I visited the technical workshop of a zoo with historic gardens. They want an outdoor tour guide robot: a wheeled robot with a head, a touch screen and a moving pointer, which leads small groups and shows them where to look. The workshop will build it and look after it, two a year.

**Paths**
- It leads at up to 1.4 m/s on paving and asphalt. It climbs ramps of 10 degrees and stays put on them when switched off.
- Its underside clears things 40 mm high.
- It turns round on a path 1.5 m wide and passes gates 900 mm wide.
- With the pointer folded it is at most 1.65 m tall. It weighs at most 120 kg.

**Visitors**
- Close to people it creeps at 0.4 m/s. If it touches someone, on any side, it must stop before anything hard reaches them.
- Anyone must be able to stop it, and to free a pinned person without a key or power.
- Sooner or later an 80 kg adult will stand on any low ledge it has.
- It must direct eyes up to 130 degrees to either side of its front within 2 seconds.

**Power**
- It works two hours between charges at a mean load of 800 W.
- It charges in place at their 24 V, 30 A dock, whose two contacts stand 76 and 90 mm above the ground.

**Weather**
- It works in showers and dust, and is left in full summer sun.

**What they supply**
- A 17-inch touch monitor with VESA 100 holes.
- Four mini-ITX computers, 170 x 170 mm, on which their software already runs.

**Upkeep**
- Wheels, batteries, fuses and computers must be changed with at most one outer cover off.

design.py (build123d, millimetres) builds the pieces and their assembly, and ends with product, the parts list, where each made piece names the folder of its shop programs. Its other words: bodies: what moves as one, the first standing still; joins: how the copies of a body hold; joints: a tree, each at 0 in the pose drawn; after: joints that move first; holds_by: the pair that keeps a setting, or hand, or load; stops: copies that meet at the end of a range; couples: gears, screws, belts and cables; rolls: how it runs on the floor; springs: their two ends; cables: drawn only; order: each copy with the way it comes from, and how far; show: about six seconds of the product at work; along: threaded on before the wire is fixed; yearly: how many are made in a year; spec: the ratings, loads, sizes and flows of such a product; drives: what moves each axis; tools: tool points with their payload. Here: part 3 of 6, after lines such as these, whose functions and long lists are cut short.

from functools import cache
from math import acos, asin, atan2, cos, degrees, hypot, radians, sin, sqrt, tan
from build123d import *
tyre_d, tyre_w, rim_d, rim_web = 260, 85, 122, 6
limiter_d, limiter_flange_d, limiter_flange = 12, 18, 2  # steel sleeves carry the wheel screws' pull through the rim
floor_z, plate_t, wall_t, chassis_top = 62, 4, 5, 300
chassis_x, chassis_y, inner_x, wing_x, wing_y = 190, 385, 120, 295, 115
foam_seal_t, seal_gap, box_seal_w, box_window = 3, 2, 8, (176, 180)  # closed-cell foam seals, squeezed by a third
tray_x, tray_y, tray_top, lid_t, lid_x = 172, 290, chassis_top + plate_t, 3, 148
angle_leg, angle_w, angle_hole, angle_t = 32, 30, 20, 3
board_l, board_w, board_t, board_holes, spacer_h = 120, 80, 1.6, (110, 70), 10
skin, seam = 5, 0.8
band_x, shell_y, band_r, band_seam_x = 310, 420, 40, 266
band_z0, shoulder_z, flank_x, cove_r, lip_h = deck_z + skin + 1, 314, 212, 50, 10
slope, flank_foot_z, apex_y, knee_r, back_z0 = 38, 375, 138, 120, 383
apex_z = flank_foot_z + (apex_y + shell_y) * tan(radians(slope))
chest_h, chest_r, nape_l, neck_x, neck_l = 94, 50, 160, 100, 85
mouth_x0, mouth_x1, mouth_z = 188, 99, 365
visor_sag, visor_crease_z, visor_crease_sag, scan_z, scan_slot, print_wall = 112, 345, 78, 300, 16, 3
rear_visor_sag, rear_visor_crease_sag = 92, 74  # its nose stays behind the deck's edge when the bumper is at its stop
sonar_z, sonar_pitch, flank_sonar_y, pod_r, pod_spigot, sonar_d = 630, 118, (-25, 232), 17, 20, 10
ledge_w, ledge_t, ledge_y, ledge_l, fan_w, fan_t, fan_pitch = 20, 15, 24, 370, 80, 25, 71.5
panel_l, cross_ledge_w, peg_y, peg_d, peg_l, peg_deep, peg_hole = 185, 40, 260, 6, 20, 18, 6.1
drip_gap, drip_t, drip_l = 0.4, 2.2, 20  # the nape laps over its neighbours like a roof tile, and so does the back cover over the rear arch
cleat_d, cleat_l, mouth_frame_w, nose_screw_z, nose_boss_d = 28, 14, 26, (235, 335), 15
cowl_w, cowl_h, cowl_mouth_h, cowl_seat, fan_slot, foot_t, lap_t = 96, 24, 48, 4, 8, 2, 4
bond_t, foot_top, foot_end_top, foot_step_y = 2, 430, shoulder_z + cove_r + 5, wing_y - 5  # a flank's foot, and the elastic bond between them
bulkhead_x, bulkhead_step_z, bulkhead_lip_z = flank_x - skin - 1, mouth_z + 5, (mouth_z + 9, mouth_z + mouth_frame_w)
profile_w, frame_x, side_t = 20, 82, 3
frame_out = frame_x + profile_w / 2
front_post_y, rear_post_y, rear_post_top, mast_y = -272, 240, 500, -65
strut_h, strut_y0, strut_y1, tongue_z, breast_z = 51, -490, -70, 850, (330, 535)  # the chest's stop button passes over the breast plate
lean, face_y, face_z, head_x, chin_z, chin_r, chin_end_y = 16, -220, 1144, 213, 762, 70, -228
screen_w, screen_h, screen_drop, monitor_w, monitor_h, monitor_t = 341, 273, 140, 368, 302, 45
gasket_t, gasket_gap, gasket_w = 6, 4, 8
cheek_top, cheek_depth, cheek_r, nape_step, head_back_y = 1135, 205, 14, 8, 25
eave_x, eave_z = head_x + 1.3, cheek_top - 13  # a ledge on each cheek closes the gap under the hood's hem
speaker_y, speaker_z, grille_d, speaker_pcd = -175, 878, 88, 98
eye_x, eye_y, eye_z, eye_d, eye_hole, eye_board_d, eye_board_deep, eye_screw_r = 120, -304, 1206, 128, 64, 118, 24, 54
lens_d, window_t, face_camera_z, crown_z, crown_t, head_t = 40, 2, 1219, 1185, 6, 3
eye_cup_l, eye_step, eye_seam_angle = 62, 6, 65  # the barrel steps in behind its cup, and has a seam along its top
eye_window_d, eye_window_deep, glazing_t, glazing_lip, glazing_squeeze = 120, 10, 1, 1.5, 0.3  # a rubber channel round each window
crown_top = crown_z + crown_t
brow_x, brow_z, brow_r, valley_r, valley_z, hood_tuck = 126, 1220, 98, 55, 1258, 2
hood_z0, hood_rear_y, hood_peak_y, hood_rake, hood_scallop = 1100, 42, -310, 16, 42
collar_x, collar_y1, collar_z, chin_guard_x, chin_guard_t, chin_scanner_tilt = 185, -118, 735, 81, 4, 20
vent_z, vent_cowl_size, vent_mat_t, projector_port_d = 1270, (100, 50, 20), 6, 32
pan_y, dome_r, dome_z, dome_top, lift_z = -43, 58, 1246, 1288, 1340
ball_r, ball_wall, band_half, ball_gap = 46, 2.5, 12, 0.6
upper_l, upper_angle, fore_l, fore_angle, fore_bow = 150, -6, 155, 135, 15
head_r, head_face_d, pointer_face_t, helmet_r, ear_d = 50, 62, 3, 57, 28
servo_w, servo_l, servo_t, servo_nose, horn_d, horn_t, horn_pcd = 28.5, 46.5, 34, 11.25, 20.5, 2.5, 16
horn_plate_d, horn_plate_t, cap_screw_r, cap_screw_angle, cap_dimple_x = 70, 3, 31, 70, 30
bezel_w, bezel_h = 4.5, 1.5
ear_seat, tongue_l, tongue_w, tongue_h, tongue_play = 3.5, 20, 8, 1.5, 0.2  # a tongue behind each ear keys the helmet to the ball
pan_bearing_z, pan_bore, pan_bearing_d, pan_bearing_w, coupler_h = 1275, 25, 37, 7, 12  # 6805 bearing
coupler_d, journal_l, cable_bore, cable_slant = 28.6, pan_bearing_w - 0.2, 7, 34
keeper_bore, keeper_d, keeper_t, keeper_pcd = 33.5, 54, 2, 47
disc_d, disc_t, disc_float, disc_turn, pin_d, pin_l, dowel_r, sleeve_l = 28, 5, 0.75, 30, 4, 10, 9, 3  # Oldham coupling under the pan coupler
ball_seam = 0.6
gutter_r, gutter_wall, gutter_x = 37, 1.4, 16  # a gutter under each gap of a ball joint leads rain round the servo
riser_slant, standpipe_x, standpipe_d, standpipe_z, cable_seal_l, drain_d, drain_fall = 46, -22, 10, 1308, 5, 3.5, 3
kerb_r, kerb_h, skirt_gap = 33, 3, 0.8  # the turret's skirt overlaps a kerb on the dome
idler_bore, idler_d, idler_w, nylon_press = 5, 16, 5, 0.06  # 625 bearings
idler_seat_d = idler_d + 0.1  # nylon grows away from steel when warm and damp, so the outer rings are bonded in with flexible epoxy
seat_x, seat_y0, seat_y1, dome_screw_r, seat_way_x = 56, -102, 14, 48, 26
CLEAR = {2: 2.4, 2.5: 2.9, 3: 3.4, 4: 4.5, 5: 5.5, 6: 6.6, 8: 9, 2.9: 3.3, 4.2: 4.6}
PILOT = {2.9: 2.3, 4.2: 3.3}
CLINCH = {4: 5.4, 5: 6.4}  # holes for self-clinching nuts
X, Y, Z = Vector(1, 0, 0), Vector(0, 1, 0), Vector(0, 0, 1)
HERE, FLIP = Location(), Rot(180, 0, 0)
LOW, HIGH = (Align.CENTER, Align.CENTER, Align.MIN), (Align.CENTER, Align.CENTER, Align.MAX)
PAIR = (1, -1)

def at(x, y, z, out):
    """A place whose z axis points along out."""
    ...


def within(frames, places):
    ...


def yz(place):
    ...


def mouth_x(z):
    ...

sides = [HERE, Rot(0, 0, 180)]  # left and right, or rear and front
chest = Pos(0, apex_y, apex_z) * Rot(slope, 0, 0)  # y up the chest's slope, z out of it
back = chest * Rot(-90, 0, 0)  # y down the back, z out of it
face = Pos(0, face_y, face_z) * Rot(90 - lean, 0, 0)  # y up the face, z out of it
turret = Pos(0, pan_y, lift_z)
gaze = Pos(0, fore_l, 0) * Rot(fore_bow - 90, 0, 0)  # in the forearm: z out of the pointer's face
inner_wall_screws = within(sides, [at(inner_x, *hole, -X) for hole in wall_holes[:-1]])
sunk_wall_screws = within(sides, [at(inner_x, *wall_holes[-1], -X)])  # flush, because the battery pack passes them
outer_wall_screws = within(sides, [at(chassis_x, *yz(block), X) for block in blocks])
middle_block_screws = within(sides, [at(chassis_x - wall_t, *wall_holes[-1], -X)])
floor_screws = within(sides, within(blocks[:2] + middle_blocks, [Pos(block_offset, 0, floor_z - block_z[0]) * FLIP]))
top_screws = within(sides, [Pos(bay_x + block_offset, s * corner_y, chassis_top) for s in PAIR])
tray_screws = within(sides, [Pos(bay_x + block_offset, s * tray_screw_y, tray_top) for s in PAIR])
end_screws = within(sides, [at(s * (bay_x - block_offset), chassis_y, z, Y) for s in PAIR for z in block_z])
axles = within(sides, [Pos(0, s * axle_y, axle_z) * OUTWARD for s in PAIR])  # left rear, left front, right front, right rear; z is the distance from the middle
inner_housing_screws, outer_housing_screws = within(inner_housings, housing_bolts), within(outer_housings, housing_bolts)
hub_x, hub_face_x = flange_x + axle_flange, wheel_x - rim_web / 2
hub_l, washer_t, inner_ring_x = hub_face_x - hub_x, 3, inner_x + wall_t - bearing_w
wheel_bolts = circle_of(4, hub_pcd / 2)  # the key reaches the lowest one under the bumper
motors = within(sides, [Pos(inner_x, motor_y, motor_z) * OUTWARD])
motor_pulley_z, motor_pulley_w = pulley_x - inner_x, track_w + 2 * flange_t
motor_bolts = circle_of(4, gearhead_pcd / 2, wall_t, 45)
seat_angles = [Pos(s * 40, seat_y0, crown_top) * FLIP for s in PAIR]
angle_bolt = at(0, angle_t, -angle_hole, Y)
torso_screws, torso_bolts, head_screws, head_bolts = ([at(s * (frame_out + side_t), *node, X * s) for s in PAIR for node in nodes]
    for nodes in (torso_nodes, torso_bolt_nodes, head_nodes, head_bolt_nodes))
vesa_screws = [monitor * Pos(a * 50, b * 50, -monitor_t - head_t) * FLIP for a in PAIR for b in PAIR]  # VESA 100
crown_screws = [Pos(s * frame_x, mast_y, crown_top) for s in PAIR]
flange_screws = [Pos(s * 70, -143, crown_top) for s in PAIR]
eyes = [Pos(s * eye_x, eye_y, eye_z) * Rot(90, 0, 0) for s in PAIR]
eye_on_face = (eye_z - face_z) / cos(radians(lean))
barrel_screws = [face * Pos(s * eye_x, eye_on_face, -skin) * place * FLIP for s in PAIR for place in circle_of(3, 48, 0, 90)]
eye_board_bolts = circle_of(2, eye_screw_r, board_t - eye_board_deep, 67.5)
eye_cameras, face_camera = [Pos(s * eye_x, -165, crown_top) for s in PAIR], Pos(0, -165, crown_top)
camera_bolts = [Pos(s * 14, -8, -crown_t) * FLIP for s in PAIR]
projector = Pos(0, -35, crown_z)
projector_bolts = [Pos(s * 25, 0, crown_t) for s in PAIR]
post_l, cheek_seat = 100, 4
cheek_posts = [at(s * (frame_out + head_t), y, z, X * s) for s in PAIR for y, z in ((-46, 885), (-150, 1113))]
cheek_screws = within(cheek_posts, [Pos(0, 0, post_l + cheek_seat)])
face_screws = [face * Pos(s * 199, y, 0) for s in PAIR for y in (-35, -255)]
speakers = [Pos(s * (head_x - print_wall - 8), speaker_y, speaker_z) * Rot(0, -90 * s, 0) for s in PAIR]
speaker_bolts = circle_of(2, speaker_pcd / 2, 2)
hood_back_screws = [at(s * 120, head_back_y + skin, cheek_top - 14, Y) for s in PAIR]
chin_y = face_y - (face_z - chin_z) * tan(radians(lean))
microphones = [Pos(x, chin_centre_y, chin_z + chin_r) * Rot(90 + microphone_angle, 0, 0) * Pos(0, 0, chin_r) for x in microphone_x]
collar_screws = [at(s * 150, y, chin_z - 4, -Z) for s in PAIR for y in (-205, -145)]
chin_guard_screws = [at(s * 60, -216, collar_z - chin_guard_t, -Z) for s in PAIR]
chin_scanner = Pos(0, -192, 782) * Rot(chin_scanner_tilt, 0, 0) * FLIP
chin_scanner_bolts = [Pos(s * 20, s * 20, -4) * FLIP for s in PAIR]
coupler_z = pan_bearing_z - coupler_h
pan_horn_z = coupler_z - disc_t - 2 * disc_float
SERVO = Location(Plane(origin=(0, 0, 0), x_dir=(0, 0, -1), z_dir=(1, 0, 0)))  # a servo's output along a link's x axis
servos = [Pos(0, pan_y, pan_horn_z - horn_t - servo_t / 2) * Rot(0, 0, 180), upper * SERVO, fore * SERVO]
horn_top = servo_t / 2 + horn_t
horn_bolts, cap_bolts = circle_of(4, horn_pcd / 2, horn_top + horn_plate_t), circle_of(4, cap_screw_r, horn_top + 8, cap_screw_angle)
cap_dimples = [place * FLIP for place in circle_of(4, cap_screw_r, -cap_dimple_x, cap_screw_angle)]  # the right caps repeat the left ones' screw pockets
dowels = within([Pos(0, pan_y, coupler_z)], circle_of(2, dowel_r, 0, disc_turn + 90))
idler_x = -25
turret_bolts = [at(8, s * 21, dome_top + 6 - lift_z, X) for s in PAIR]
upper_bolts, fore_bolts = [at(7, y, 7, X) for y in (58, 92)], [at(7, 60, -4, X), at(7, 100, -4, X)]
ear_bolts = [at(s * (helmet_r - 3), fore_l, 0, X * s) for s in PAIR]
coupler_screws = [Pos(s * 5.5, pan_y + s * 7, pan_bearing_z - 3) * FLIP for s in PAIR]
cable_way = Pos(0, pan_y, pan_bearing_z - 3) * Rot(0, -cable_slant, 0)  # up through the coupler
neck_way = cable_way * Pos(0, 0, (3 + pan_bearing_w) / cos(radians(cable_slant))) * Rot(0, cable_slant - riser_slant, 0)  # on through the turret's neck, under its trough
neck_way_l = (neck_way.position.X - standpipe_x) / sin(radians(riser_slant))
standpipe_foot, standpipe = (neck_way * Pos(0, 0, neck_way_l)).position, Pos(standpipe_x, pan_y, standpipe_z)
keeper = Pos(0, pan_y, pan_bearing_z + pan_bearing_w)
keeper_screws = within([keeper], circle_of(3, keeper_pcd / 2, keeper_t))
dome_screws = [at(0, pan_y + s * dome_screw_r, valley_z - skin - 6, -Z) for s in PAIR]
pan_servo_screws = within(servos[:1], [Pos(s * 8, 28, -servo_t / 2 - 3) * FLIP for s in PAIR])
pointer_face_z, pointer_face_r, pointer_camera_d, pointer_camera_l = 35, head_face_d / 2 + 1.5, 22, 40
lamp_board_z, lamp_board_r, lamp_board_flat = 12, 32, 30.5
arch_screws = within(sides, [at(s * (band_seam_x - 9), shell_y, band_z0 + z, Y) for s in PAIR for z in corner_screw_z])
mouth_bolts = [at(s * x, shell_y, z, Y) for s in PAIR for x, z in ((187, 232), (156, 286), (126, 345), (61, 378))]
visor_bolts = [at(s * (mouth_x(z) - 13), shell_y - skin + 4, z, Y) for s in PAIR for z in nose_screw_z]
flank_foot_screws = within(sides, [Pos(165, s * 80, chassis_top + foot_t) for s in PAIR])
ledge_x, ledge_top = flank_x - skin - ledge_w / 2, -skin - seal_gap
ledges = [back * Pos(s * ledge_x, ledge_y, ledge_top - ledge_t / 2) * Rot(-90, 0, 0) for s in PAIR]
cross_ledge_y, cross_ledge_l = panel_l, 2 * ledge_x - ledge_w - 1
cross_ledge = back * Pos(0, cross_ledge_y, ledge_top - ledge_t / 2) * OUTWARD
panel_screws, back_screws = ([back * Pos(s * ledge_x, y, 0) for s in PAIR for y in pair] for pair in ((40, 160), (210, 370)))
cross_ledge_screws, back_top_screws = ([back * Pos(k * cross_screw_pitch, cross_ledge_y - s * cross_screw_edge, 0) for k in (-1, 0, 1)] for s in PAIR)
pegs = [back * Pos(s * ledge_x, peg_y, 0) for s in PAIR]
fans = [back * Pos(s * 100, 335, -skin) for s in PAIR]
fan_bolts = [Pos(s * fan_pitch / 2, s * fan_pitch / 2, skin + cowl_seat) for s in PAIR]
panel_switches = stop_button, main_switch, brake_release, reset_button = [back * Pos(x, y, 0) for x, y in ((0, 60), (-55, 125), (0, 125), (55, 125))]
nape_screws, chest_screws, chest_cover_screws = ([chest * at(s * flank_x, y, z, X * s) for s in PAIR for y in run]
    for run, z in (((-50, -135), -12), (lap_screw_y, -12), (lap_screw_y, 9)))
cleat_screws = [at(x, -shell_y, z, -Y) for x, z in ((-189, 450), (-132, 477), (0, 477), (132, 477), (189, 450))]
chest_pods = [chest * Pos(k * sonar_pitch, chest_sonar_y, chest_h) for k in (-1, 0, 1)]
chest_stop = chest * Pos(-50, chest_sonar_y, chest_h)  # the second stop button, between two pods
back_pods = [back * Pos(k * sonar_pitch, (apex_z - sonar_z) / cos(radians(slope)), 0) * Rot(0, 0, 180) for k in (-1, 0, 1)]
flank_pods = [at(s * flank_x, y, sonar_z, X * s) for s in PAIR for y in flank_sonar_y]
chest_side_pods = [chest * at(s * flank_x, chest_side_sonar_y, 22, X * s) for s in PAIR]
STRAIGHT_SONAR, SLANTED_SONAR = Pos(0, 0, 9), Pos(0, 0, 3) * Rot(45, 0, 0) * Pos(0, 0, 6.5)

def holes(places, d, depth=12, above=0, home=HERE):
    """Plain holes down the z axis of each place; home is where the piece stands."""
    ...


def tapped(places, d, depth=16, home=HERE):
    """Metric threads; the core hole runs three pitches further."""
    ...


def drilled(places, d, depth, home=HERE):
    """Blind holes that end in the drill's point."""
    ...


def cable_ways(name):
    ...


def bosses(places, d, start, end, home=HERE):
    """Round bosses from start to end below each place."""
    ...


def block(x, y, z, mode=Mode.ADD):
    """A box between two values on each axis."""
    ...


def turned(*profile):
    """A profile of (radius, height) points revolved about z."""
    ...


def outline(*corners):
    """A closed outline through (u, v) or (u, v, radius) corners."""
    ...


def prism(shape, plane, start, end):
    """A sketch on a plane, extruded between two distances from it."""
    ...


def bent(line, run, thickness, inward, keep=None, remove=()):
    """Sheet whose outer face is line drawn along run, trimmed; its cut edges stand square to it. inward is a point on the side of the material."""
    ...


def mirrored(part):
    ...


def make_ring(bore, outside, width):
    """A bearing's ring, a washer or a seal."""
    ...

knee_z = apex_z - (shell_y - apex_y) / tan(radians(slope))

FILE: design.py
@cache
def make_left_flank():
    with BuildPart() as flank:
        with BuildSketch(Plane.XZ):
            add(outline((band_x, shoulder_z), (flank_x, shoulder_z, cove_r), (flank_x, apex_z + 1), (flank_x - skin, apex_z + 1),
                (flank_x - skin, shoulder_z - skin, cove_r + skin), (band_x, shoulder_z - skin)))
        extrude(amount=shell_y + 1, both=True)
        with BuildSketch(Plane.YZ):
            add(outline((-shell_y, 0), (shell_y, 0), (shell_y, knee_z, knee_r), (apex_y, apex_z), (-shell_y, flank_foot_z)))
        extrude(amount=band_x + 1, mode=Mode.INTERSECT)
        with BuildSketch():
            with GridLocations(0, 2 * shell_y, 1, 2), Locations((band_x, 0)):
                Rectangle(2 * band_r, 2 * band_r)
            with GridLocations(0, 2 * (shell_y - band_r), 1, 2), Locations((band_x - band_r, 0)):
                Circle(band_r, mode=Mode.SUBTRACT)
        extrude(amount=shoulder_z + 1, mode=Mode.SUBTRACT)
        holes(flank_pods[:2], pod_spigot)
        holes(nape_screws[:2], CLEAR[4.2])
        holes(chest_screws[:2], CLEAR[4])
    return flank.part


def make_right_flank():
    return mirrored(make_left_flank())


@cache
def make_flank_foot():
    """It carries the flank, and shuts the wheel wells off from the computers."""
    x, top, edge, t = flank_x - skin - bond_t, foot_top, 150, foot_t
    with BuildPart() as foot:
        with BuildSketch(Plane.XZ):
            add(outline((edge, chassis_top), (x, chassis_top, 2 * t), (x, top), (x - t, top), (x - t, chassis_top + t, t), (edge, chassis_top + t)))
        extrude(amount=chassis_y, both=True)
        for s in PAIR:
            block((edge, tray_x + 4), (s * foot_step_y, s * chassis_y), (chassis_top, top), Mode.SUBTRACT)
            block((edge, x), (s * foot_step_y, s * chassis_y), (foot_end_top, top), Mode.SUBTRACT)
        holes(flank_foot_screws[:2], CLEAR[5])
    return foot.part


@cache
def make_flank_bond():
    """Elastic adhesive between a flank and its foot: it takes up the 1.3 by which the ABS outgrows the aluminium at 70 C."""
    x, low = (flank_x - skin - bond_t, flank_x - skin), shoulder_z + cove_r
    with BuildPart() as bond:
        block(x, (-chassis_y, chassis_y), (low, foot_end_top))
        block(x, (-foot_step_y, foot_step_y), (low, foot_top))
    return bond.part


@cache
def make_back_ledge():
    with BuildPart() as ledge:
        Box(ledge_w, ledge_t, ledge_l, align=LOW)
        holes(panel_screws[:2] + back_screws[:2], PILOT[4.2], 30, home=ledges[0])
        drilled(pegs[:1], peg_hole, peg_deep, ledges[0])
    return ledge.part


@cache
def make_ledge_seal():
    with BuildPart() as seal:
        block((-ledge_w / 2, ledge_w / 2), (ledge_y, ledge_y + ledge_l), (ledge_top, ledge_top + foam_seal_t))
        holes(panel_screws[:2] + back_screws[:2], CLEAR[4.2], home=back * Pos(ledge_x, 0, 0))
        holes(pegs[:1], peg_d, home=back * Pos(ledge_x, 0, 0))
    return seal.part


def make_cross_ledge():
    """It lies under the seam between the switch panel and the back cover; both are screwed to it, and so stay pressed on its seal."""
    with BuildPart() as ledge:
        Box(ledge_t, cross_ledge_w, cross_ledge_l)
        holes(cross_ledge_screws + back_top_screws, PILOT[4.2], 30, home=cross_ledge)
    return ledge.part


def make_cross_seal():
    with BuildPart() as seal:
        with BuildSketch(Plane.XY.offset(ledge_top)):
            with Locations((0, cross_ledge_y)):
                Rectangle(2 * ledge_x - ledge_w, cross_ledge_w)
        extrude(amount=foam_seal_t)
        holes(cross_ledge_screws + back_top_screws, CLEAR[4.2], home=back)
    return seal.part


def mouth():
    return outline((-mouth_x0, band_z0), (mouth_x0, band_z0), (mouth_x1, mouth_z), (-mouth_x1, mouth_z))


def arch(top):
    """An end panel at the rear; top is its sketch above the shoulders' lips."""
    x, under, inset = band_seam_x - seam, shoulder_z - skin - lip_h - seam, skin + lip_h + seam
    right = [(x, band_z0), (x, under), (flank_x - inset, under, cove_r + inset), (flank_x - inset, flank_foot_z + seam)]
    with BuildPart() as panel:
        with BuildSketch(Plane.XZ.offset(-shell_y)):
            add(outline(*right, *[(-u, *rest) for u, *rest in reversed(right)]))
            add(top)
            add(mouth(), mode=Mode.SUBTRACT)
        extrude(amount=skin)
        holes(arch_screws[:4], CLEAR[4.2])
        holes(mouth_bolts, CLEAR[4])
    return panel.part


def make_front_arch():
    x, r, stretch = flank_x - skin - seam, chest_r - skin - seam, 1 / cos(radians(slope))
    z0, z1 = flank_foot_z + seam, flank_foot_z + (chest_h - chest_r) * stretch
    with BuildSketch() as top:
        with Locations((0, z0)):
            Rectangle(2 * x, z1 - z0, align=LOW[1:])
            Rectangle(2 * (x - r), z1 - z0 + r * stretch, align=LOW[1:])
        with Locations([(s * (x - r), z1) for s in PAIR]):
            Ellipse(r, r * stretch)
    with BuildPart() as panel:
        add(arch(top.sketch))
        holes(cleat_screws, CLEAR[2.9], home=sides[1])
    return panel.part


def make_rear_arch():
    """Its top rises behind the back cover's hem, above the mouth frame and the bulkhead's lip."""
    x, top = flank_x - skin - seam, back_z0 + drip_l
    return arch(outline((-x, flank_foot_z + seam), (x, flank_foot_z + seam), (x, top), (-x, top)))


def visor_section(z, sag, inset):
    x, y = mouth_x(z) - 1 - 1.4 * inset, shell_y - skin - inset
    with BuildSketch(Plane.XY.offset(z)) as shape:
        with BuildLine():
            ThreePointArc((x, y), (0, shell_y + sag - inset), (-x, y))
            Line((-x, y), (x, y))
        make_face()
    return shape.sketch


def visor(sag, crease_sag):
    """The nose over a scanner, with the slot that it looks through. It goes into the arch from outside."""
    foot = band_z0 + seam
    with BuildPart() as nose:
        loft([visor_section(*row, 0) for row in ((foot, sag), (visor_crease_z, crease_sag), (mouth_z - 1, 4))], ruled=True)
        with BuildPart(mode=Mode.SUBTRACT):
            loft([visor_section(*row, print_wall + 0.5) for row in ((foot - 1, sag), (visor_crease_z - 2, crease_sag), (mouth_z - 5, 4))], ruled=True)
            holes(visor_bolts, nose_boss_d, 20, sag)
        block((-mouth_x0, mouth_x0), (shell_y, 2 * shell_y), (scan_z - scan_slot / 2, scan_z + scan_slot / 2), Mode.SUBTRACT)
        holes(visor_bolts, CLEAR[4])
        holes(visor_bolts, 9, 0, sag)
    return nose.part


def make_visor():
    return visor(visor_sag, visor_crease_sag)


def make_rear_visor():
    return visor(rear_visor_sag, rear_visor_crease_sag)


@cache
def make_mouth_frame():
    """It stiffens an arch from behind; its four lugs take the visor's screws, and its top bar the bulkhead's seal."""
    foot, w = band_z0 + 1, mouth_frame_w
    with BuildPart() as frame:
        with BuildSketch(Plane.XZ.offset(skin - shell_y)):
            add(outline((-mouth_x0 - w, foot, 3), (mouth_x0 + w, foot, 3), (mouth_x1 + w / 2, mouth_z + w, 10), (-mouth_x1 - w / 2, mouth_z + w, 10)))
            with Locations((0, flank_foot_z + 1)):  # its ends pass over the shoulders' lips
                Rectangle(2 * bulkhead_x, mouth_z + w - flank_foot_z - 1, align=LOW[1:])
            add(mouth(), mode=Mode.SUBTRACT)
            with Locations([(s * mouth_x(z), z) for s in PAIR for z in nose_screw_z]):
                SlotOverall(44, 18)
        extrude(amount=plate_t)
        tapped(mouth_bolts + visor_bolts, 4)
    return frame.part


def make_chest_cover():
    with BuildLine(Plane.XZ) as section:
        FilletPolyline((-flank_x, seam), (-flank_x, chest_h), (flank_x, chest_h), (flank_x, seam), radius=chest_r)
    behind_arch = chest.inverse() * Pos(0, 1000 - shell_y, apex_z) * Box(2000, 2000, 2000, mode=Mode.PRIVATE)
    neck = prism(RectangleRounded(2 * neck_x, 2 * neck_l, 15, mode=Mode.PRIVATE), Plane((0, -nape_l, 0)), 0, 2 * chest_h)
    with BuildPart() as cover:
        add(bent(Pos(0, -nape_l - seam, 0) * section.line, (0, -700, 0), skin, (0, -400, 0), behind_arch, [neck]))
        holes(chest_pods + chest_side_pods, pod_spigot, home=chest)
        holes([chest_stop], 22.3, home=chest)
        holes(chest_cover_screws, CLEAR[4], home=chest)
    return cover.part


@cache
def make_lap_strip():
    with BuildPart() as strip:
        with BuildSketch(Plane.YZ):
            add(outline((-665, -24, 5), (-355, -24, 5), (-355, 16, 5), (-665, 16, 5)))
        extrude(amount=lap_t / 2, both=True)
        tapped(chest_screws[:2] + chest_cover_screws[:2], 4, home=chest * Pos(flank_x - skin - lap_t / 2, 0, 0))
    return strip.part


@cache
def make_cleat():
    """Screwed behind the front arch, it props the chest cover's lower edge."""
    with BuildPart() as cleat:
        Cylinder(cleat_d / 2, cleat_l, align=HIGH)
        holes([HERE], PILOT[2.9], cleat_l)
    return cleat.part


def nape_section(grow):
    return outline((neck_x + print_wall, seam), (flank_x + grow, seam), (flank_x + grow, chest_h + grow, chest_r + grow), (neck_x + print_wall, chest_h + grow))


@cache
def make_left_nape():
    """Half of the cap over the apex, behind the neck."""
    with BuildPart() as nape:
        for inset, mode in ((0, Mode.ADD), (print_wall, Mode.SUBTRACT)):
            with BuildPart(mode=mode) as body:
                block((print_wall - 20 if inset else 0, flank_x - inset), (-nape_l - inset, -inset), (seam - inset, chest_h - inset))
                top = body.faces().sort_by(Axis.Z)[-1].edges()
                fillet([top.sort_by(Axis.X)[-1], top.sort_by(Axis.Y)[-1]], chest_r - inset)
        block((0, print_wall), (-nape_l, -chest_r), (chest_h - 14, chest_h - 1))  # the lip that the halves are bonded by
        block((flank_x - skin - 13, flank_x - 1), (-nape_l + 10, -35), (seam, 14))
        block((flank_x - skin - 13, flank_x - skin), (-nape_l + 10, -35), (-22, 14))
        add(prism(outline((0, -112), (0, -109), (neck_x + 25, -142), (neck_x + 25, -145)), Plane.XY, chest_h - 1, chest_h + 7))  # it leads rain past the neck
        drip = drip_gap + drip_t
        for inside, reach in ((-1, -10), (drip_gap, drip_l)):  # its edges over the chest cover and the switch panel
            add(prism(nape_section(drip) - nape_section(inside), Plane.XZ, nape_l, nape_l + reach))
            block((0, flank_x), (inside, drip), (seam, seam - reach))
        holes(nape_screws[:2], PILOT[4.2], 20, home=chest)
    return nape.part


def make_right_nape():
    return mirrored(make_left_nape())


def make_switch_panel():
    """It stays on, with its switches and their leads, when the back cover comes off."""
    x = flank_x - skin - seam
    with BuildPart() as panel:
        block((-x, x), (0, panel_l), (-skin, 0))
        holes(panel_screws + cross_ledge_screws, CLEAR[4.2], home=back)
        holes(panel_switches, 22.3, home=back)  # 22 mm panel switches
    return panel.part


def make_back_cover():
    """It hangs on two pegs while its screws are out. Its hem laps over the rear arch, and sheds the back's rain outside it."""
    x, proud = flank_x - skin - seam, drip_gap + skin
    hem_y, bend_z = shell_y + proud, knee_z - proud / tan(radians(slope))
    with BuildLine(Plane.YZ.offset(-x)) as section:
        FilletPolyline(yz(back * Pos(0, panel_l + seam, 0)), (hem_y, bend_z), (hem_y, back_z0), radius=knee_r)
    with BuildPart() as cover:
        add(bent(section.line, (2 * x, 0, 0), skin, (0, 0, back_z0)))
        holes(back_screws + back_top_screws + within(fans, fan_bolts), CLEAR[4.2])
        holes(back_pods, pod_spigot)
        holes(pegs, peg_d + 0.5)
        with BuildSketch(*[Plane(fan) for fan in fans]):
            for k in range(-3, 4):
                with Locations((0, 11 * k)):
                    SlotOverall(2 * sqrt((fan_w / 2 - 2) ** 2 - (11 * k) ** 2), fan_slot)
        extrude(amount=skin + 1, both=True, mode=Mode.SUBTRACT)
    return cover.part


@cache
def make_fan_cowl():
    """A rain hood over a fan's slots. It widens down the slope, to a mouth as large as the fan's."""
    w = cowl_w / 2

    def wedge(inset):
        side = outline((inset - w, skin), (w, skin), (w, skin + cowl_mouth_h - inset), (inset - w, skin + cowl_h - inset))
        with BuildPart(mode=Mode.PRIVATE) as body:
            add(prism(side, Plane.YZ, inset - w, w - inset))
            fillet(body.faces().sort_by(Axis.Z)[-1].edges().sort_by(Axis.Y)[:3], 6 - inset)
        return body.part

    with BuildPart() as cowl:
        add(wedge(0))
        add(wedge(print_wall), mode=Mode.SUBTRACT)
        bosses(fan_bolts, 13, -cowl_mouth_h, cowl_seat)
        add(wedge(0), mode=Mode.INTERSECT)
        holes(fan_bolts, CLEAR[4])
        holes(fan_bolts, 8.5, 0, cowl_mouth_h)
    return cowl.part


def sonar_pod(sonar):
    with BuildPart() as pod:
        Sphere(pod_r, arc_size1=0, align=LOW)
        Cylinder(pod_spigot / 2 - 0.25, skin, align=HIGH)
        with Locations(sonar):
            Cylinder(sonar_d / 2 + 0.2, pod_r, align=LOW, mode=Mode.SUBTRACT)
            Cylinder(3.5, 8, align=HIGH, mode=Mode.SUBTRACT)
        Cylinder(4, 14, mode=Mode.SUBTRACT)
    return pod.part


@cache
def make_side_pod():
    return sonar_pod(STRAIGHT_SONAR)


@cache
def make_slope_pod():
    return sonar_pod(SLANTED_SONAR)


# Head


def brow_line(inset):
    """The two brows and the valley between them, from hem to hem, inset from the hood's outer face."""
    r, hollow, rise = brow_r - inset, valley_r + inset, valley_z + valley_r - brow_z
    fall = atan2(brow_x, rise) - acos((brow_r + valley_r) / hypot(brow_x, rise))
    tuck = radians(hood_tuck)
    side_x, side_z = brow_x + r * cos(tuck), brow_z - r * sin(tuck)
    with BuildLine() as line:
        for s in PAIR:
            crest = (s * (brow_x - r * sin(fall)), brow_z + r * cos(fall))
            Line((s * (side_x - (side_z - hood_z0 + 1) * tan(tuck)), hood_z0 - 1), (s * side_x, side_z))
            ThreePointArc((s * side_x, side_z), (s * brow_x, brow_z + r), crest)
            Line(crest, (s * hollow * sin(fall), valley_z + valley_r - hollow * cos(fall)))
        ThreePointArc(*[(hollow * sin(a), valley_z + valley_r - hollow * cos(a)) for a in (-fall, 0, fall)])
    return line.wire()


def under_hood(inset):
    line = brow_line(inset)
    with BuildSketch() as shape:
        with BuildLine():
            add(line)
            Line(line @ 0, line @ 1)
        make_face()
    return shape.sketch

def make_hood():
    rake, top = tan(radians(hood_rake)), brow_z + brow_r
    y0 = hood_peak_y + (top - hood_z0 + 10) * rake
    with BuildSketch(Plane.XY.offset(hood_z0 - 10)) as plan:
        with BuildLine():
            Spline(*[(x, y0 + hood_scallop * 0.5 ** (x / 60) ** 2) for x in range(-240, 241, 40)])
            Polyline((240, y0 + hood_scallop * 0.5 ** 16), (240, 200), (-240, 200), (-240, y0 + hood_scallop * 0.5 ** 16))
        make_face()
    keep = Solid.extrude(plan.sketch.face(), Vector(0, -rake, 1) * 250)
    side = outline((-340, 1330), (-340, 1260), (-228, hood_z0, 25), (hood_rear_y - 10, hood_z0, 20), (hood_rear_y, 1200), (hood_rear_y, 1330))
    servo_hole = prism(outline((-18, pan_y - 39, 4), (31, pan_y - 39, 4), (31, pan_y + 24, 4), (-18, pan_y + 24, 4)), Plane.XY, brow_z, top)
    screw_holes = [screw * Cylinder(CLEAR[4.2] / 2, 60, mode=Mode.PRIVATE) for screw in dome_screws]
    with BuildPart() as hood:
        add(bent(Plane.XZ.offset(400) * brow_line(0), (0, 500, 0), skin, (brow_x, pan_y, brow_z), keep & prism(side, Plane.YZ, -260, 260), [servo_hole, *screw_holes]))
    return hood.part


def make_hood_back():
    with BuildPart() as panel:
        with BuildSketch(Plane.XZ.offset(-head_back_y - skin)):
            add(under_hood(skin))
            with Locations((0, crown_z - 24)):
                Circle(projector_port_d / 2, mode=Mode.SUBTRACT)
            with GridLocations(2 * brow_x, 12, 2, 4), Locations((0, vent_z)):
                SlotOverall(90, 5, mode=Mode.SUBTRACT)  # the fans draw air through the head
        extrude(amount=skin)
        split(bisect_by=Plane.XY.offset(hood_z0 + 8))
        holes(hood_back_screws, CLEAR[4.2])
    return panel.part


@cache
def make_vent_cowl():
    """A rain hood over the slots in the hood's back, open below. A filter mat goes up into it over the sill, and is pressed back between the walls."""
    w, high, deep = vent_cowl_size
    with BuildPart() as cowl:
        for inset, mode in ((0, Mode.ADD), (print_wall, Mode.SUBTRACT)):
            with BuildPart(mode=mode) as body:
                block((inset - w / 2, w / 2 - inset), (inset - high / 2, high / 2 + inset), (-inset, deep - inset))
                fillet(body.faces().sort_by(Axis.Z)[-1].edges().sort_by(Axis.Y)[:3], 6 - inset)
        block((-w / 2, w / 2), (high / 2 - print_wall, high / 2), (0, vent_mat_t))
    return cowl.part


def make_projector_window():
    with BuildPart() as window:
        Cylinder(projector_port_d / 2 + 6, window_t, align=LOW)
    return window.part


def face_line_y(z, inset=0):
    return face_y + (z - face_z) * tan(radians(lean)) + inset / cos(radians(lean))


def make_face_panel():
    top = brow_z + brow_r
    with BuildLine(Plane.YZ.offset(-head_x)) as section:
        FilletPolyline((face_line_y(top), top), (chin_y, chin_z), (chin_end_y, chin_z), radius=chin_r)
    with BuildSketch() as front:
        add(under_hood(skin + 1))
        with Locations((0, hood_z0)):
            Rectangle(2 * band_x, hood_z0, align=HIGH[1:])
    with BuildPart() as panel:
        add(bent(section.line, (2 * head_x, 0, 0), skin, (0, 0, 1000), prism(front.sketch, Plane.XZ, 0, 400),
            [mic * Cylinder(3, 20, mode=Mode.PRIVATE) for mic in microphones]))
        with BuildSketch(Plane(face)):
            with Locations((0, -screen_drop)):
                RectangleRounded(screen_w + 2, screen_h + 4, 2)
            with Locations([(s * eye_x, eye_on_face) for s in PAIR]):
                Circle(eye_hole / 2)
            with Locations((0, (face_camera_z - face_z) / cos(radians(lean)) + 0.7)):
                Circle(27)
        extrude(amount=-skin - 1, mode=Mode.SUBTRACT)
        holes(face_screws + barrel_screws, CLEAR[4.2])
    return panel.part


def make_screen_gasket():
    """The monitor's frame squeezes it by a third."""
    with BuildPart() as gasket:
        with BuildSketch(Plane.XY.offset(-skin)):
            RectangleRounded(screen_w + 6 + 2 * gasket_w, screen_h + 8 + 2 * gasket_w, 6)
            RectangleRounded(screen_w + 6, screen_h + 8, 2, mode=Mode.SUBTRACT)
        extrude(amount=-gasket_t)
    return gasket.part


def head_shape(inset):
    """The left half of the head: a front part with a rounded edge, and a narrower back that steps out of it."""
    top, ahead = cheek_top + 30, -400
    front = outline((ahead, chin_z + inset), (face_line_y(chin_z + inset, cheek_depth - inset), chin_z + inset, 60 - inset),
        (face_line_y(top, cheek_depth - inset), top), (ahead, top))
    rear = outline((-160, chin_z + 4 + inset), (-37 - inset, chin_z + 4 + inset, 95 - inset), (head_back_y - inset, hood_z0 - 15, 60 - inset),
        (head_back_y - inset, top), (-160, top))
    with BuildPart() as shape:
        for side, x, y0 in ((front, head_x, ahead), (rear, head_x - nape_step, -160)):
            with BuildPart() as body:
                add(prism(side, Plane.YZ, -inset, x - inset))
                fillet([e for e in body.faces().sort_by(Axis.X)[-1].edges() if e.center().Y > y0 + 1 and e.center().Z < top - 1], cheek_r - inset)
    return shape.part


@cache
def make_left_cheek():
    gap = skin + 0.3
    room = outline((face_line_y(cheek_top, gap), cheek_top), (face_line_y(chin_z + gap, gap), chin_z + gap, chin_r - gap), (chin_end_y + seam, chin_z + gap),
        (chin_end_y + seam, chin_z - 5), (100, chin_z - 5), (100, cheek_top))
    with BuildPart() as cheek:
        add(head_shape(0))
        block((neck_x, eave_x), (face_line_y(cheek_top, gap + 1), head_back_y - seam), (eave_z, eave_z + print_wall))
        add(head_shape(print_wall), mode=Mode.SUBTRACT)
        add(prism(room, Plane.YZ, seam / 2, band_x), mode=Mode.INTERSECT)
        block((-1, neck_x), (-300, mast_y + 22), (chin_z - 1, 830), Mode.SUBTRACT)
        for screw in face_screws[:2]:
            with Locations(screw * Pos(2.5, 0, -skin)):
                Box(19, 16, 16, align=HIGH)
        bosses(cheek_screws[:1], 16, frame_out + head_t + post_l + cheek_seat - head_x + nape_step + 1, cheek_seat)
        bosses(cheek_screws[1:2], 16, frame_out + head_t + post_l + cheek_seat - head_x + 1, cheek_seat)
        bosses(within(speakers[:1], speaker_bolts), 8, 2, 11)
        bosses(hood_back_screws[:1], 11, skin + 1, skin + 13)
        bosses(collar_screws[:2], 11, 4, 18)
        holes(cheek_screws[:2], CLEAR[5])
        holes(cheek_screws[:2], 11, 0, 20)
        holes(face_screws[:2] + hood_back_screws[:1] + collar_screws[:2], PILOT[4.2], 22)
        holes(within(speakers[:1], speaker_bolts), PILOT[2.9], 11)
        grille = [at(head_x, speaker_y + p.position.X, speaker_z + p.position.Y, X)
            for p in HexLocations(3.6, 15, 15).local_locations if p.position.length < grille_d / 2 - 2]
        holes(grille, 4, print_wall + 1)
    return cheek.part


def make_right_cheek():
    return mirrored(make_left_cheek())


def make_neck_collar():
    """The white tray under the head; it carries the tilted scanner."""
    y0 = chin_end_y + 1
    with BuildPart() as collar:
        add(prism(outline((-collar_x, y0, 25), (collar_x, y0, 25), (collar_x, collar_y1, 10), (-collar_x, collar_y1, 10)), Plane.XY, collar_z, chin_z))
        fillet(collar.faces().sort_by(Axis.Z)[0].edges(), 6)
        x, y1 = collar_x - 4, collar_y1 - 4
        add(prism(outline((-x, y0 + 4, 21), (x, y0 + 4, 21), (x, y1, 6), (-x, y1, 6)), Plane.XY, collar_z + 4, chin_z + 1), mode=Mode.SUBTRACT)
        fin = outline((collar_y1 - 3, collar_z + 2), (collar_y1 + 2, collar_z + 2), (-76, 768), (-76, 772), (-100, chin_z + 3), (collar_y1 - 3, chin_z))
        for s in PAIR:  # they shut the sides of the neck
            add(prism(fin, Plane.YZ, s * neck_x, s * (neck_x + print_wall)))
        bosses(collar_screws, 15, collar_z - chin_z + 5, 4)
        bosses(chin_guard_screws, 11, 4, 17)
        with BuildPart():
            with Locations(chin_scanner * Pos(0, 0, -4)):
                Box(59, 59, 70, align=LOW)
            split(bisect_by=Plane.XY.offset(collar_z + 1))
        with Locations(chin_scanner):
            Box(52, 52, 80, align=LOW, mode=Mode.SUBTRACT)
        holes([chin_scanner * Pos(0, -12, 0)], 12)
        holes(within([chin_scanner], chin_scanner_bolts), CLEAR[3])
        holes(collar_screws, CLEAR[4.2])
        holes(collar_screws, 9, 0, 30)
        holes(chin_guard_screws, PILOT[4.2], 16)
    return collar.part


def make_chin_guard():
    with BuildLine(Plane.YZ.offset(-chin_guard_x)) as section:
        FilletPolyline((-303, 793), (-293, collar_z - chin_guard_t), (-207, collar_z - chin_guard_t), radius=55)
    with BuildPart() as guard:
        add(bent(section.line, (2 * chin_guard_x, 0, 0), chin_guard_t, (0, -240, 790)))
        holes(chin_guard_screws, CLEAR[4.2])
    return guard.part


@cache
def make_eye_barrel():
    """The origin is the middle of its rim; its floor lies on the leaning face."""
    r, home, ledge = eye_d / 2, eyes[0], -eye_window_deep - glazing_t
    on_face = Plane(home.inverse() * face)
    with BuildPart() as barrel:
        add(turned((0, 0), (r, 0), (r, -eye_cup_l), (r - eye_step, -eye_cup_l - eye_step), (r - eye_step, -140), (0, -140)))
        split(bisect_by=on_face)
        with Locations(Rot(0, 0, eye_seam_angle) * Pos(r, 0, -4)):
            Box(2 * ball_seam, ball_seam, eye_cup_l, align=HIGH, mode=Mode.SUBTRACT)
        with BuildPart(mode=Mode.SUBTRACT):
            add(turned((0, 0), (r - 3, 0), (r - 3, ledge), (r - 4.5, ledge), (r - 4.5, -eye_board_deep), (r - 6.5, -eye_board_deep),
                (r - 6.5, -eye_board_deep - 3), (r - 3, -eye_board_deep - 7), (r - 3, 1.5 - eye_cup_l),
                (r - 3 - eye_step, 1.5 - eye_cup_l - eye_step), (r - 3 - eye_step, -140), (0, -140)))
            split(bisect_by=on_face.offset(4))
        bosses(barrel_screws[:3], 11, skin + 1, skin + 14, home)
        for screw in eye_board_bolts:
            with Locations(screw * Pos(1.5, 0, -board_t)):
                Box(12, 9, 12, align=HIGH)
        holes([face * Pos(eye_x, eye_on_face, 6)], eye_hole, 8, home=home)
        holes(barrel_screws[:3], PILOT[4.2], 22, home=home)
        holes(eye_board_bolts, PILOT[2.9], 12)
        fillet(barrel.edges().filter_by(GeomType.CIRCLE).group_by(Axis.Z)[-1], 1.2)
    return barrel.part


@cache
def make_eye_window():
    with BuildPart() as window:
        Cylinder(eye_window_d / 2, window_t, align=LOW)
    return window.part


@cache
def make_eye_gasket():
    """Stretched round a window and pushed into the barrel, it seals and lets the pane grow. A suction cup draws both out, and bares the board's screws."""
    r, back, low, high = eye_window_d / 2, eye_window_d / 2 + glazing_t + glazing_squeeze, -glazing_t, window_t + glazing_t
    lip = r - glazing_lip
    with BuildPart() as channel:
        add(turned((lip, low), (back - 0.5, low), (back, low + 0.5), (back, high), (lip, high), (lip, window_t), (r, window_t), (r, 0), (lip, 0)))
    return channel.part


@cache
def make_eye_board():
    with BuildPart() as board:
        with BuildSketch():
            Circle(eye_board_d / 2)
            Circle(lens_d / 2 + 1.5, mode=Mode.SUBTRACT)
        extrude(amount=board_t)
        holes(within([Pos(0, 0, eye_board_deep)], eye_board_bolts), 3.2)
    return board.part


@cache
def make_left_head_bracket():
    """Its web carries the monitor, its wing reaches back to the mast, and its top flange carries the crown plate."""
    x, t, web, edge = frame_out + head_t, head_t, -monitor_t, 30
    with BuildPart() as bracket:
        section = outline((edge, web), (x, web, 2 * t), (x, web - 260), (x - t, web - 260), (x - t, web - t, t), (edge, web - t))
        add(prism(section, Plane(face * Rot(90, 0, 0)), 0, 250))
        add(prism(outline((-300, tongue_z + 5), (mast_y + 32, tongue_z + 5, 8), (mast_y + 32, crown_z), (-300, crown_z)), Plane.YZ, -x - 1, x + 1), mode=Mode.INTERSECT)
        front, rear = yz(face * Pos(0, -1, web)), yz(face * Pos(0, -1, web - t))
        flange = outline(front, (face_line_y(crown_z, monitor_t), crown_z, 2 * t), (-128, crown_z), (-128, crown_z - t),
            (face_line_y(crown_z - t, monitor_t + t), crown_z - t, t), rear)
        add(prism(flange, Plane.YZ, edge, frame_x))
        holes(vesa_screws, CLEAR[4])
        holes(head_screws + head_bolts, CLEAR[5])
        cable_ways("Bracket strip")
        holes(cheek_posts + flange_screws, CLINCH[5])
    return bracket.part


def make_right_head_bracket():
    return mirrored(make_left_head_bracket())


def make_crown_plate():
    """One stiff plate for the stereo pair, the face camera, the projector and the pointer."""
    x, y0, y1, waist = eye_x + 26, -190, -135, frame_x + 14
    with BuildPart() as crown:
        with BuildSketch(Plane.XY.offset(crown_z)):
            add(outline((-x, y0, 6), (x, y0, 6), (x, y1, 6), (waist, y1 + 20, 10), (waist, seat_y1, 10), (-waist, seat_y1, 10), (-waist, y1 + 20, 10), (-x, y1, 6)))
        extrude(amount=crown_t)
        cable_ways("Crown strip")
        holes(crown_screws + flange_screws + within(seat_angles, [Pos(0, angle_hole, crown_t)]), CLEAR[5])
        holes(within([*eye_cameras, face_camera], camera_bolts), CLEAR[3])
        holes(within([projector], projector_bolts), CLEAR[4])
    return crown.part


# Pointer


def zone(r, x0, x1):
    """The slice of a ball between two planes across x."""
    with BuildPart() as piece:
        with BuildSketch(Plane.XZ):
            Circle(r)
            with Locations(((x0 + x1) / 2, 0)):
                Rectangle(x1 - x0, 2 * r, align=LOW[1:], mode=Mode.INTERSECT)
        revolve(axis=Axis.X)
    return piece.part


def rod(*rows):
    """A tube's body or bore through (y, z, radius, slant) sections."""
    with BuildPart() as body:
        for y, z, r, slant in rows:
            with BuildSketch(Plane(Pos(0, y, z) * Rot(slant - 90, 0, 0) * Rot(0, 0, 45))):
                Circle(r)
        loft()
    return body.part


def add_band(bore):
    """The middle ring of a ball joint, at the origin, with the cup that holds its servo and a gutter under each cap's edge."""
    room, floor, brim, root = ball_r + ball_gap, gutter_r + gutter_wall, gutter_r + 2 * gutter_wall, ball_r - 3
    gutter = turned((gutter_r, band_half - 2), (root, band_half - 2), (root, band_half), (floor, band_half),
        (floor, gutter_x - 1), (brim, gutter_x - 1), (brim, gutter_x), (gutter_r, gutter_x))
    holes([at(s * band_half, 0, 0, -X * s) for s in PAIR], 2 * sqrt(room ** 2 - band_half ** 2), room)
    add(zone(ball_r, -band_half, band_half))
    add(zone(ball_r - ball_wall, -room, room), mode=Mode.SUBTRACT)
    add(bore, mode=Mode.SUBTRACT)
    for s in PAIR:
        with BuildPart(mode=Mode.PRIVATE) as cup:
            block((s * 5, s * (servo_t / 2 + 2)), (-servo_nose - 2.5, servo_l - servo_nose + 2.5), (-servo_w / 2 - 2.5, servo_w / 2 + 2.5))
            Cylinder(floor, 2 * room, rotation=(0, 90, 0), mode=Mode.INTERSECT)
        with BuildPart(mode=Mode.PRIVATE) as ribs:
            for y in (-8, 18):
                block((s * 5, s * (band_half - 1)), (y, y + 4), (-ball_r, ball_r))
            add(zone(ball_r - 1, -room, room), mode=Mode.INTERSECT)
        add([cup.part, ribs.part, Rot(0, 90 * s, 0) * gutter])
    add(SERVO * servo_case(0.15), mode=Mode.SUBTRACT)
    holes([at(servo_t / 2 + 3, 0, 0, X)], horn_d + 1, 5)
    holes([at(-servo_t / 2 - 3, 0, 0, -X)], 10, 5)


def add_caps(hub):
    """The two side caps of a ball joint: the left one is screwed to the servo's horn plate, the right one holds the idler bearing."""
    room, centre = ball_r + ball_gap, Pos(hub.position)
    add(centre * zone(ball_r, -room, room))
    add(centre * zone(ball_r - ball_wall, -room, room), mode=Mode.SUBTRACT)
    add(centre * zone(room, -band_half - ball_gap, band_half + ball_gap), mode=Mode.SUBTRACT)
    with BuildPart(mode=Mode.PRIVATE) as pads:
        bosses(within([hub], cap_bolts), 10, -20, 8 - horn_plate_t)
        bosses(within([hub], cap_dimples), 10, -20, 2)
        bosses([hub * Pos(0, 0, idler_x + idler_w)], idler_d + 6, 0, 30)
        add(centre * zone(ball_r - 1, -room, room), mode=Mode.INTERSECT)
    add(pads.part)
    holes(within([hub], cap_bolts), CLEAR[3], 6)
    holes(within([hub], cap_bolts + cap_dimples), 6.6, 0, 20)
    holes([hub * Pos(0, 0, idler_x + idler_w)], idler_seat_d, idler_w)
    holes([hub * Pos(0, 0, idler_x + idler_w)], 11, idler_w + 2)


def half(whole, s, screws):
    """The left (1) or right (-1) half of a pointer link; the screws go in from the left."""
    with BuildPart() as piece:  # the halves are bedded in silicone, which is not drawn
        add(whole)
        split(bisect_by=Plane.YZ, keep=Keep.TOP if s > 0 else Keep.BOTTOM)
        if s > 0:
            holes(screws, CLEAR[2.9])
            holes(screws, 6.2, 0, 40)
        else:
            holes(screws, PILOT[2.9], 18)
    return piece.part


@cache
def turret_body():
    """Rain that gets into the ball gathers in the trough under it, and leaves by a drain outside the skirt. The cables come up through a sealed standpipe above it."""
    foot, neck, r, skirt = dome_top + skirt_gap - lift_z, pan_bearing_z + pan_bearing_w - lift_z, coupler_d / 2, kerb_r + skirt_gap
    rise = standpipe_z - standpipe_foot.Z
    with BuildPart() as body:
        add(turned((0, neck), (r, neck), (r, neck + 1), (r + 6, foot), (skirt, foot), (skirt, foot - kerb_h),
            (42, foot - kerb_h), (39, foot + 1.5), (30, foot + 8), (30, -25), (0, -25)))
        add_caps(SERVO)
        bosses([standpipe], standpipe_d, 0, rise, turret)
        holes([neck_way * Pos(0, 0, neck_way_l)], cable_bore, neck_way_l + 5, home=turret)
        holes([standpipe], cable_bore, rise, home=turret)
        with Locations(turret.inverse() * Pos(standpipe_foot)):
            Sphere(cable_bore / 2 + 0.1, rotation=(45, 0, 0), mode=Mode.SUBTRACT)
        holes([Pos(0, 0, 0.4 - ball_r - ball_gap) * Rot(0, drain_fall - 90, 0)], drain_d, ball_r, 2)
        holes(coupler_screws, PILOT[2.9], 21, home=turret)
    return body.part


@cache
def upper_link_body():
    with BuildPart() as body:
        add(rod((30, 0, 18, 0), (upper_l - 30, 0, 20, 0)))
        add_band(rod((28, 0, 14, 0), (upper_l - 28, 0, 16, 0)))
        add_caps(Pos(0, upper_l, 0) * SERVO)
        bosses(upper_bolts, 9, -8, 22)
    return body.part


@cache
def forearm_body():
    path = ((28, -7, -11), (fore_l / 2, -11, 0), (fore_l - 28, -7, 11))
    neck = ((24, -14, 26, -11), (52, -12, 19, -5), (fore_l / 2, -11, 17, 0), (fore_l - 52, -10.5, 18, 5), (fore_l - 28, -9, 22, 11))  # it flares into both balls
    grooves = ((pointer_face_z - pointer_face_t, pointer_face_r, pointer_face_t), (lamp_board_z, lamp_board_r, board_t))
    with BuildPart() as body:
        add(rod(*neck))
        with Locations(gaze):
            Sphere(head_r, rotation=(0, 0, 45))
            Sphere(head_r - ball_wall, rotation=(0, 0, 45), mode=Mode.SUBTRACT)
        add(gaze * Pos(0, 0, -ball_seam / 2) * make_ring(2 * (head_r - ball_seam), 2 * head_r + 2, ball_seam), mode=Mode.SUBTRACT)  # the seam round the ball
        add_band(rod(*[(y, z, r, slant) for (y, z, slant), r in zip(path, (14, 13, 15))]))
        add(gaze * Sphere(head_r - ball_wall, rotation=(0, 0, 45), mode=Mode.PRIVATE), mode=Mode.SUBTRACT)
        with BuildPart():
            bosses(fore_bolts, 9, -12, 26)
            add(rod(*[(y, z, 15.5, slant) for y, z, slant in path]), mode=Mode.INTERSECT)
        with BuildPart(mode=Mode.PRIVATE) as rings:  # grooves for the face and the lamp board
            for z, r, t in grooves:
                add(turned((r - 2, z - 2), (head_r, z - 2), (head_r, z + t + 2), (r - 2, z + t + 2)))
            Sphere(head_r - 1, rotation=(0, 0, 45), mode=Mode.INTERSECT)
        add(gaze * rings.part)
        lip, brim = head_face_d / 2, head_face_d / 2 + bezel_w
        lip_z, brim_z = sqrt(head_r ** 2 - lip ** 2), sqrt(head_r ** 2 - brim ** 2)
        add(gaze * turned((lip - 1, lip_z - 1), (brim, brim_z - 1), (brim, brim_z + bezel_h), (lip + 1, lip_z + bezel_h), (lip - 1, lip_z + bezel_h)))  # the bezel round the face
        for z, r, t in grooves:
            holes([gaze * Pos(0, 0, z)], 2 * r + 0.3, 0, t + 0.25)
        with Locations(gaze * Pos(0, -lamp_board_flat - 1.65, lamp_board_z - 1)):
            Box(24, 3, board_t + 2, align=LOW)
        holes([gaze * Pos(0, 0, head_r + 1)], head_face_d, head_r - pointer_face_z + 3)
        bosses(ear_bolts, 14, ear_seat + tongue_play, 15)
        floor = helmet_r - 3 - ear_seat - tongue_h
        with Locations([gaze * Pos(s * (floor + tongue_h), 0, 0) for s in PAIR]):  # a slot across each boss, for the helmet's tongues
            Box(2 * tongue_h, ear_d, tongue_w + tongue_play, mode=Mode.SUBTRACT)
        holes(ear_bolts, PILOT[2.9], 18)
        with Locations(Rot(32, 0, 0)):  # the slot that the cable enters by, under the elbow
            add(cable_slot(), mode=Mode.SUBTRACT)
    return body.part


def cable_slot():
    with BuildPart() as slot:
        with BuildSketch():
            with Locations((0, ball_r - 1)):
                Rectangle(7, 6)
        revolve(axis=Axis.X, revolution_arc=138)
    return slot.part


def make_left_turret():
    return half(turret_body(), 1, turret_bolts)


def make_right_turret():
    return half(turret_body(), -1, turret_bolts)


def make_left_upper_link():
    return half(upper_link_body(), 1, upper_bolts)


def make_right_upper_link():
    return half(upper_link_body(), -1, upper_bolts)


def make_left_forearm():
    return half(forearm_body(), 1, fore_bolts)


def make_right_forearm():
    return half(forearm_body(), -1, fore_bolts)


def make_helmet():
    """The peak over the pointer's ball, on two round ears, whose tongues keep it from turning on their screws; z is the way the ball looks."""
    with BuildPart() as helmet:
        with BuildSketch(Plane(Rot(120, 0, 0))):
            Circle(helmet_r)
            Circle(helmet_r - ball_wall, mode=Mode.SUBTRACT)
            Rectangle(2 * helmet_r - 6, 2 * helmet_r, align=HIGH[1:], mode=Mode.INTERSECT)
        revolve(axis=Axis.X, revolution_arc=100)
        ears = [at(s * (helmet_r - 3), 0, 0, X * s) for s in PAIR]
        with Locations(ears):
            add(turned((0, -ear_seat), (ear_d / 2, -ear_seat), (ear_d / 2, 1), (ear_d / 2 - 4, 4), (0, 4)))
        with BuildSketch(*[Plane(origin=(ear * Pos(0, 0, -ear_seat)).position, x_dir=Y, z_dir=Plane(ear).z_dir) for ear in ears]):
            SlotOverall(tongue_l, tongue_w)
        extrude(amount=-tongue_h)
        holes(ears, CLEAR[2.9])
        holes(ears, 6.2, 0, 6)
    return helmet.part


def make_pointer_face():
    """Smoked acrylic: it looks black until the lamp is lit."""
    with BuildPart() as disc:
        with BuildSketch():
            Circle(pointer_face_r)
            Circle(pointer_camera_d / 2 + 0.1, mode=Mode.SUBTRACT)
        extrude(amount=pointer_face_t)
    return disc.part


def make_lamp_board():
    with BuildPart() as board:
        with BuildSketch():
            Circle(lamp_board_r)
            Circle(pointer_camera_d / 2 + 2, mode=Mode.SUBTRACT)
            split(bisect_by=Plane.XZ.offset(lamp_board_flat), keep=Keep.BOTTOM)
        extrude(amount=board_t)
    return board.part


@cache
def make_horn_plate():
    with BuildPart() as plate:
        Cylinder(horn_plate_d / 2, horn_plate_t, align=LOW)
        holes(horn_bolts, CLEAR[2], home=Pos(0, 0, horn_top))
        tapped(cap_bolts, 3, home=Pos(0, 0, horn_top))
    return plate.part


def make_dome():  # it is bedded on the hood in silicone, which is not drawn
    home = Pos(0, pan_y, 0)
    with BuildPart() as dome:
        with Locations((0, 0, dome_z)):
            Sphere(dome_r, rotation=(0, 0, 45))
        split(bisect_by=Plane.XY.offset(dome_top - kerb_h), keep=Keep.BOTTOM)
        bosses([Pos(0, 0, dome_top)], 2 * kerb_r, 0, kerb_h + 1)
        add(prism(under_hood(0), Plane.XZ, -100, 100), mode=Mode.SUBTRACT)
        seat, floor, rim, well = (pan_bearing_d - nylon_press) / 2, pan_bearing_z - 3, pan_bearing_z + pan_bearing_w, keeper_d / 2 + 0.5
        add(turned((0, dome_z), (41, dome_z), (41, floor), (seat - 2, floor), (seat - 2, pan_bearing_z), (seat, pan_bearing_z), (seat, rim - 0.5),
            (seat + 0.5, rim), (well, rim), (well, dome_top), (0, dome_top)), mode=Mode.SUBTRACT)
        holes(dome_screws, PILOT[4.2], 24, home=home)
        holes(keeper_screws, PILOT[2.9], 13, home=home)
    return dome.part


def make_bearing_keeper():
    """It holds the pan bearing's outer ring in the dome."""
    with BuildPart() as ring:
        add(make_ring(keeper_bore, keeper_d, keeper_t))
        holes(keeper_screws, CLEAR[2.9], home=keeper)
    return ring.part


coupler = Pos(0, pan_y, coupler_z)
coupler_bores = [(coupler * at(coupler_d / 2, 0, 5.5, X), coupler_d / 2 - 1), (cable_way * Pos(0, 0, 15), 17)]  # place and depth
cable_bush = coupler_bores[0][0] * Pos(0, 0, -5.5)
dowel_holes, dowel_deep, coupler_counterbore = within(dowels, [FLIP]), pin_l / 2 + 1, 6


def make_pan_coupler():
    """The pan bearing's journal: screwed under the turret, it clamps the inner ring. Its two dowels stand in the coupling disc."""
    r, top = pan_bore / 2, coupler_h + journal_l
    with BuildPart() as journal:
        add(turned((0, 0), (coupler_d / 2, 0), (coupler_d / 2, coupler_h), (r, coupler_h), (r, top - 0.5), (r - 0.5, top), (0, top)))
        holes(coupler_screws, CLEAR[2.9], home=coupler)
        holes(coupler_screws, coupler_counterbore, 0, coupler_h, home=coupler)
        drilled(dowel_holes, pin_d, dowel_deep, coupler)
        for place, depth in coupler_bores:
            drilled([place], cable_bore, depth, coupler)
    return journal.part


def make_coupling_disc():
    """The horn's pins slide in one pair of its slots and the coupler's dowels in the other: the servo may lie 1 off the bearing's axis, and 1.5 high or low."""
    with BuildPart() as cross:
        with BuildSketch():
            Circle(disc_d / 2)
            with PolarLocations(disc_d / 2, 4):
                SlotCenterToCenter(disc_d - horn_pcd + 2, pin_d + 0.04, mode=Mode.SUBTRACT)
        extrude(amount=disc_t)
    return cross.part


def make_pointer_seat():
    """A saddle under the hood's valley, on three walls, with a cup for the pan servo."""
    cup_z = pan_horn_z - horn_t - servo_t
    with BuildPart() as seat:
        block((-seat_x, seat_x), (seat_y0, seat_y1), (crown_top, valley_z + 5))
        add(prism(under_hood(skin), Plane.XZ, -100, 200), mode=Mode.INTERSECT)
        block((4 - seat_x, seat_x - 4), (seat_y0 + 4, seat_y1 + 1), (crown_top - 1, valley_z - skin - 6), Mode.SUBTRACT)
        block((-servo_w / 2 - 3, servo_w / 2 + 3), (pan_y - servo_l + servo_nose - 3, pan_y + servo_nose + 3), (cup_z - 3, valley_z - skin - 3))
        add([Pos(0, 0, rise) * servos[0] * servo_case(0.15) for rise in (0, 10)], mode=Mode.SUBTRACT)
        holes([Pos(seat_way_x, pan_y + 10, valley_z + 20)], 10, 40)  # cable way
        block((-25, 25), (seat_y0, seat_y0 + 4), (crown_top, crown_top + 3), Mode.SUBTRACT)  # over the edge strip
        block((0, servo_w / 2 + 4), (pan_y - 28, pan_y - 6), (cup_z + 3, cup_z + 14), Mode.SUBTRACT)  # the servo's sockets
        bosses(within(seat_angles, [angle_bolt]), 12, angle_t + 1, angle_t + 14)
        holes(within(seat_angles, [angle_bolt]), PILOT[4.2], 20)
        holes(dome_screws, CLEAR[4.2])
        holes(pan_servo_screws, CLEAR[2.5], 4)
        holes([Pos(0, pan_y, cup_z)], 10, 4)
    return seat.part


def servo_case(clear=0):
    """The origin is on the output's axis, half-way through the case."""
    with BuildPart() as case:
        with Locations((0, servo_l / 2 - servo_nose, 0)):
            Box(servo_w + 2 * clear, servo_l + 2 * clear, servo_t)
        chamfer(case.edges().filter_by(Axis.Z), 2)
    return case.part


# Every screw: its standard and its places.

SCREWS = {
    "Inner wall screw": ("ISO7380 M6x16", inner_wall_screws),
    "Sunk wall screw": ("ISO10642 M6x16", sunk_wall_screws),
    "Outer wall screw": ("ISO7380 M6x16", outer_wall_screws),
    "Middle block screw": ("ISO7380 M6x16", middle_block_screws),
    "Floor screw": ("ISO7380 M6x16", floor_screws),
    "End wall screw": ("ISO7380 M6x16", end_screws),
    "Top screw": ("ISO7380 M6x16", top_screws),
    "Tray screw": ("ISO7380 M6x20", tray_screws),
    "Inner housing screw": ("ISO7380 M5x12", inner_housing_screws),
    "Outer housing screw": ("ISO7380 M5x12", outer_housing_screws),
    "Motor screw": ("ISO7380 M5x12", within(motors, motor_bolts)),
    "Pulley screw": ("ISO7380 M5x12", within(motors, [Pos(0, 0, motor_pulley_z + motor_pulley_w + 1.5)])),
    "Axle screw": ("ISO4762 M8x20", within(axles, [Pos(0, 0, inner_ring_x - washer_t) * FLIP])),
    "Wheel screw": ("ISO4762 M6x45", within(within(axles, [Pos(0, 0, hub_face_x + rim_web + limiter_flange)]), wheel_bolts)),
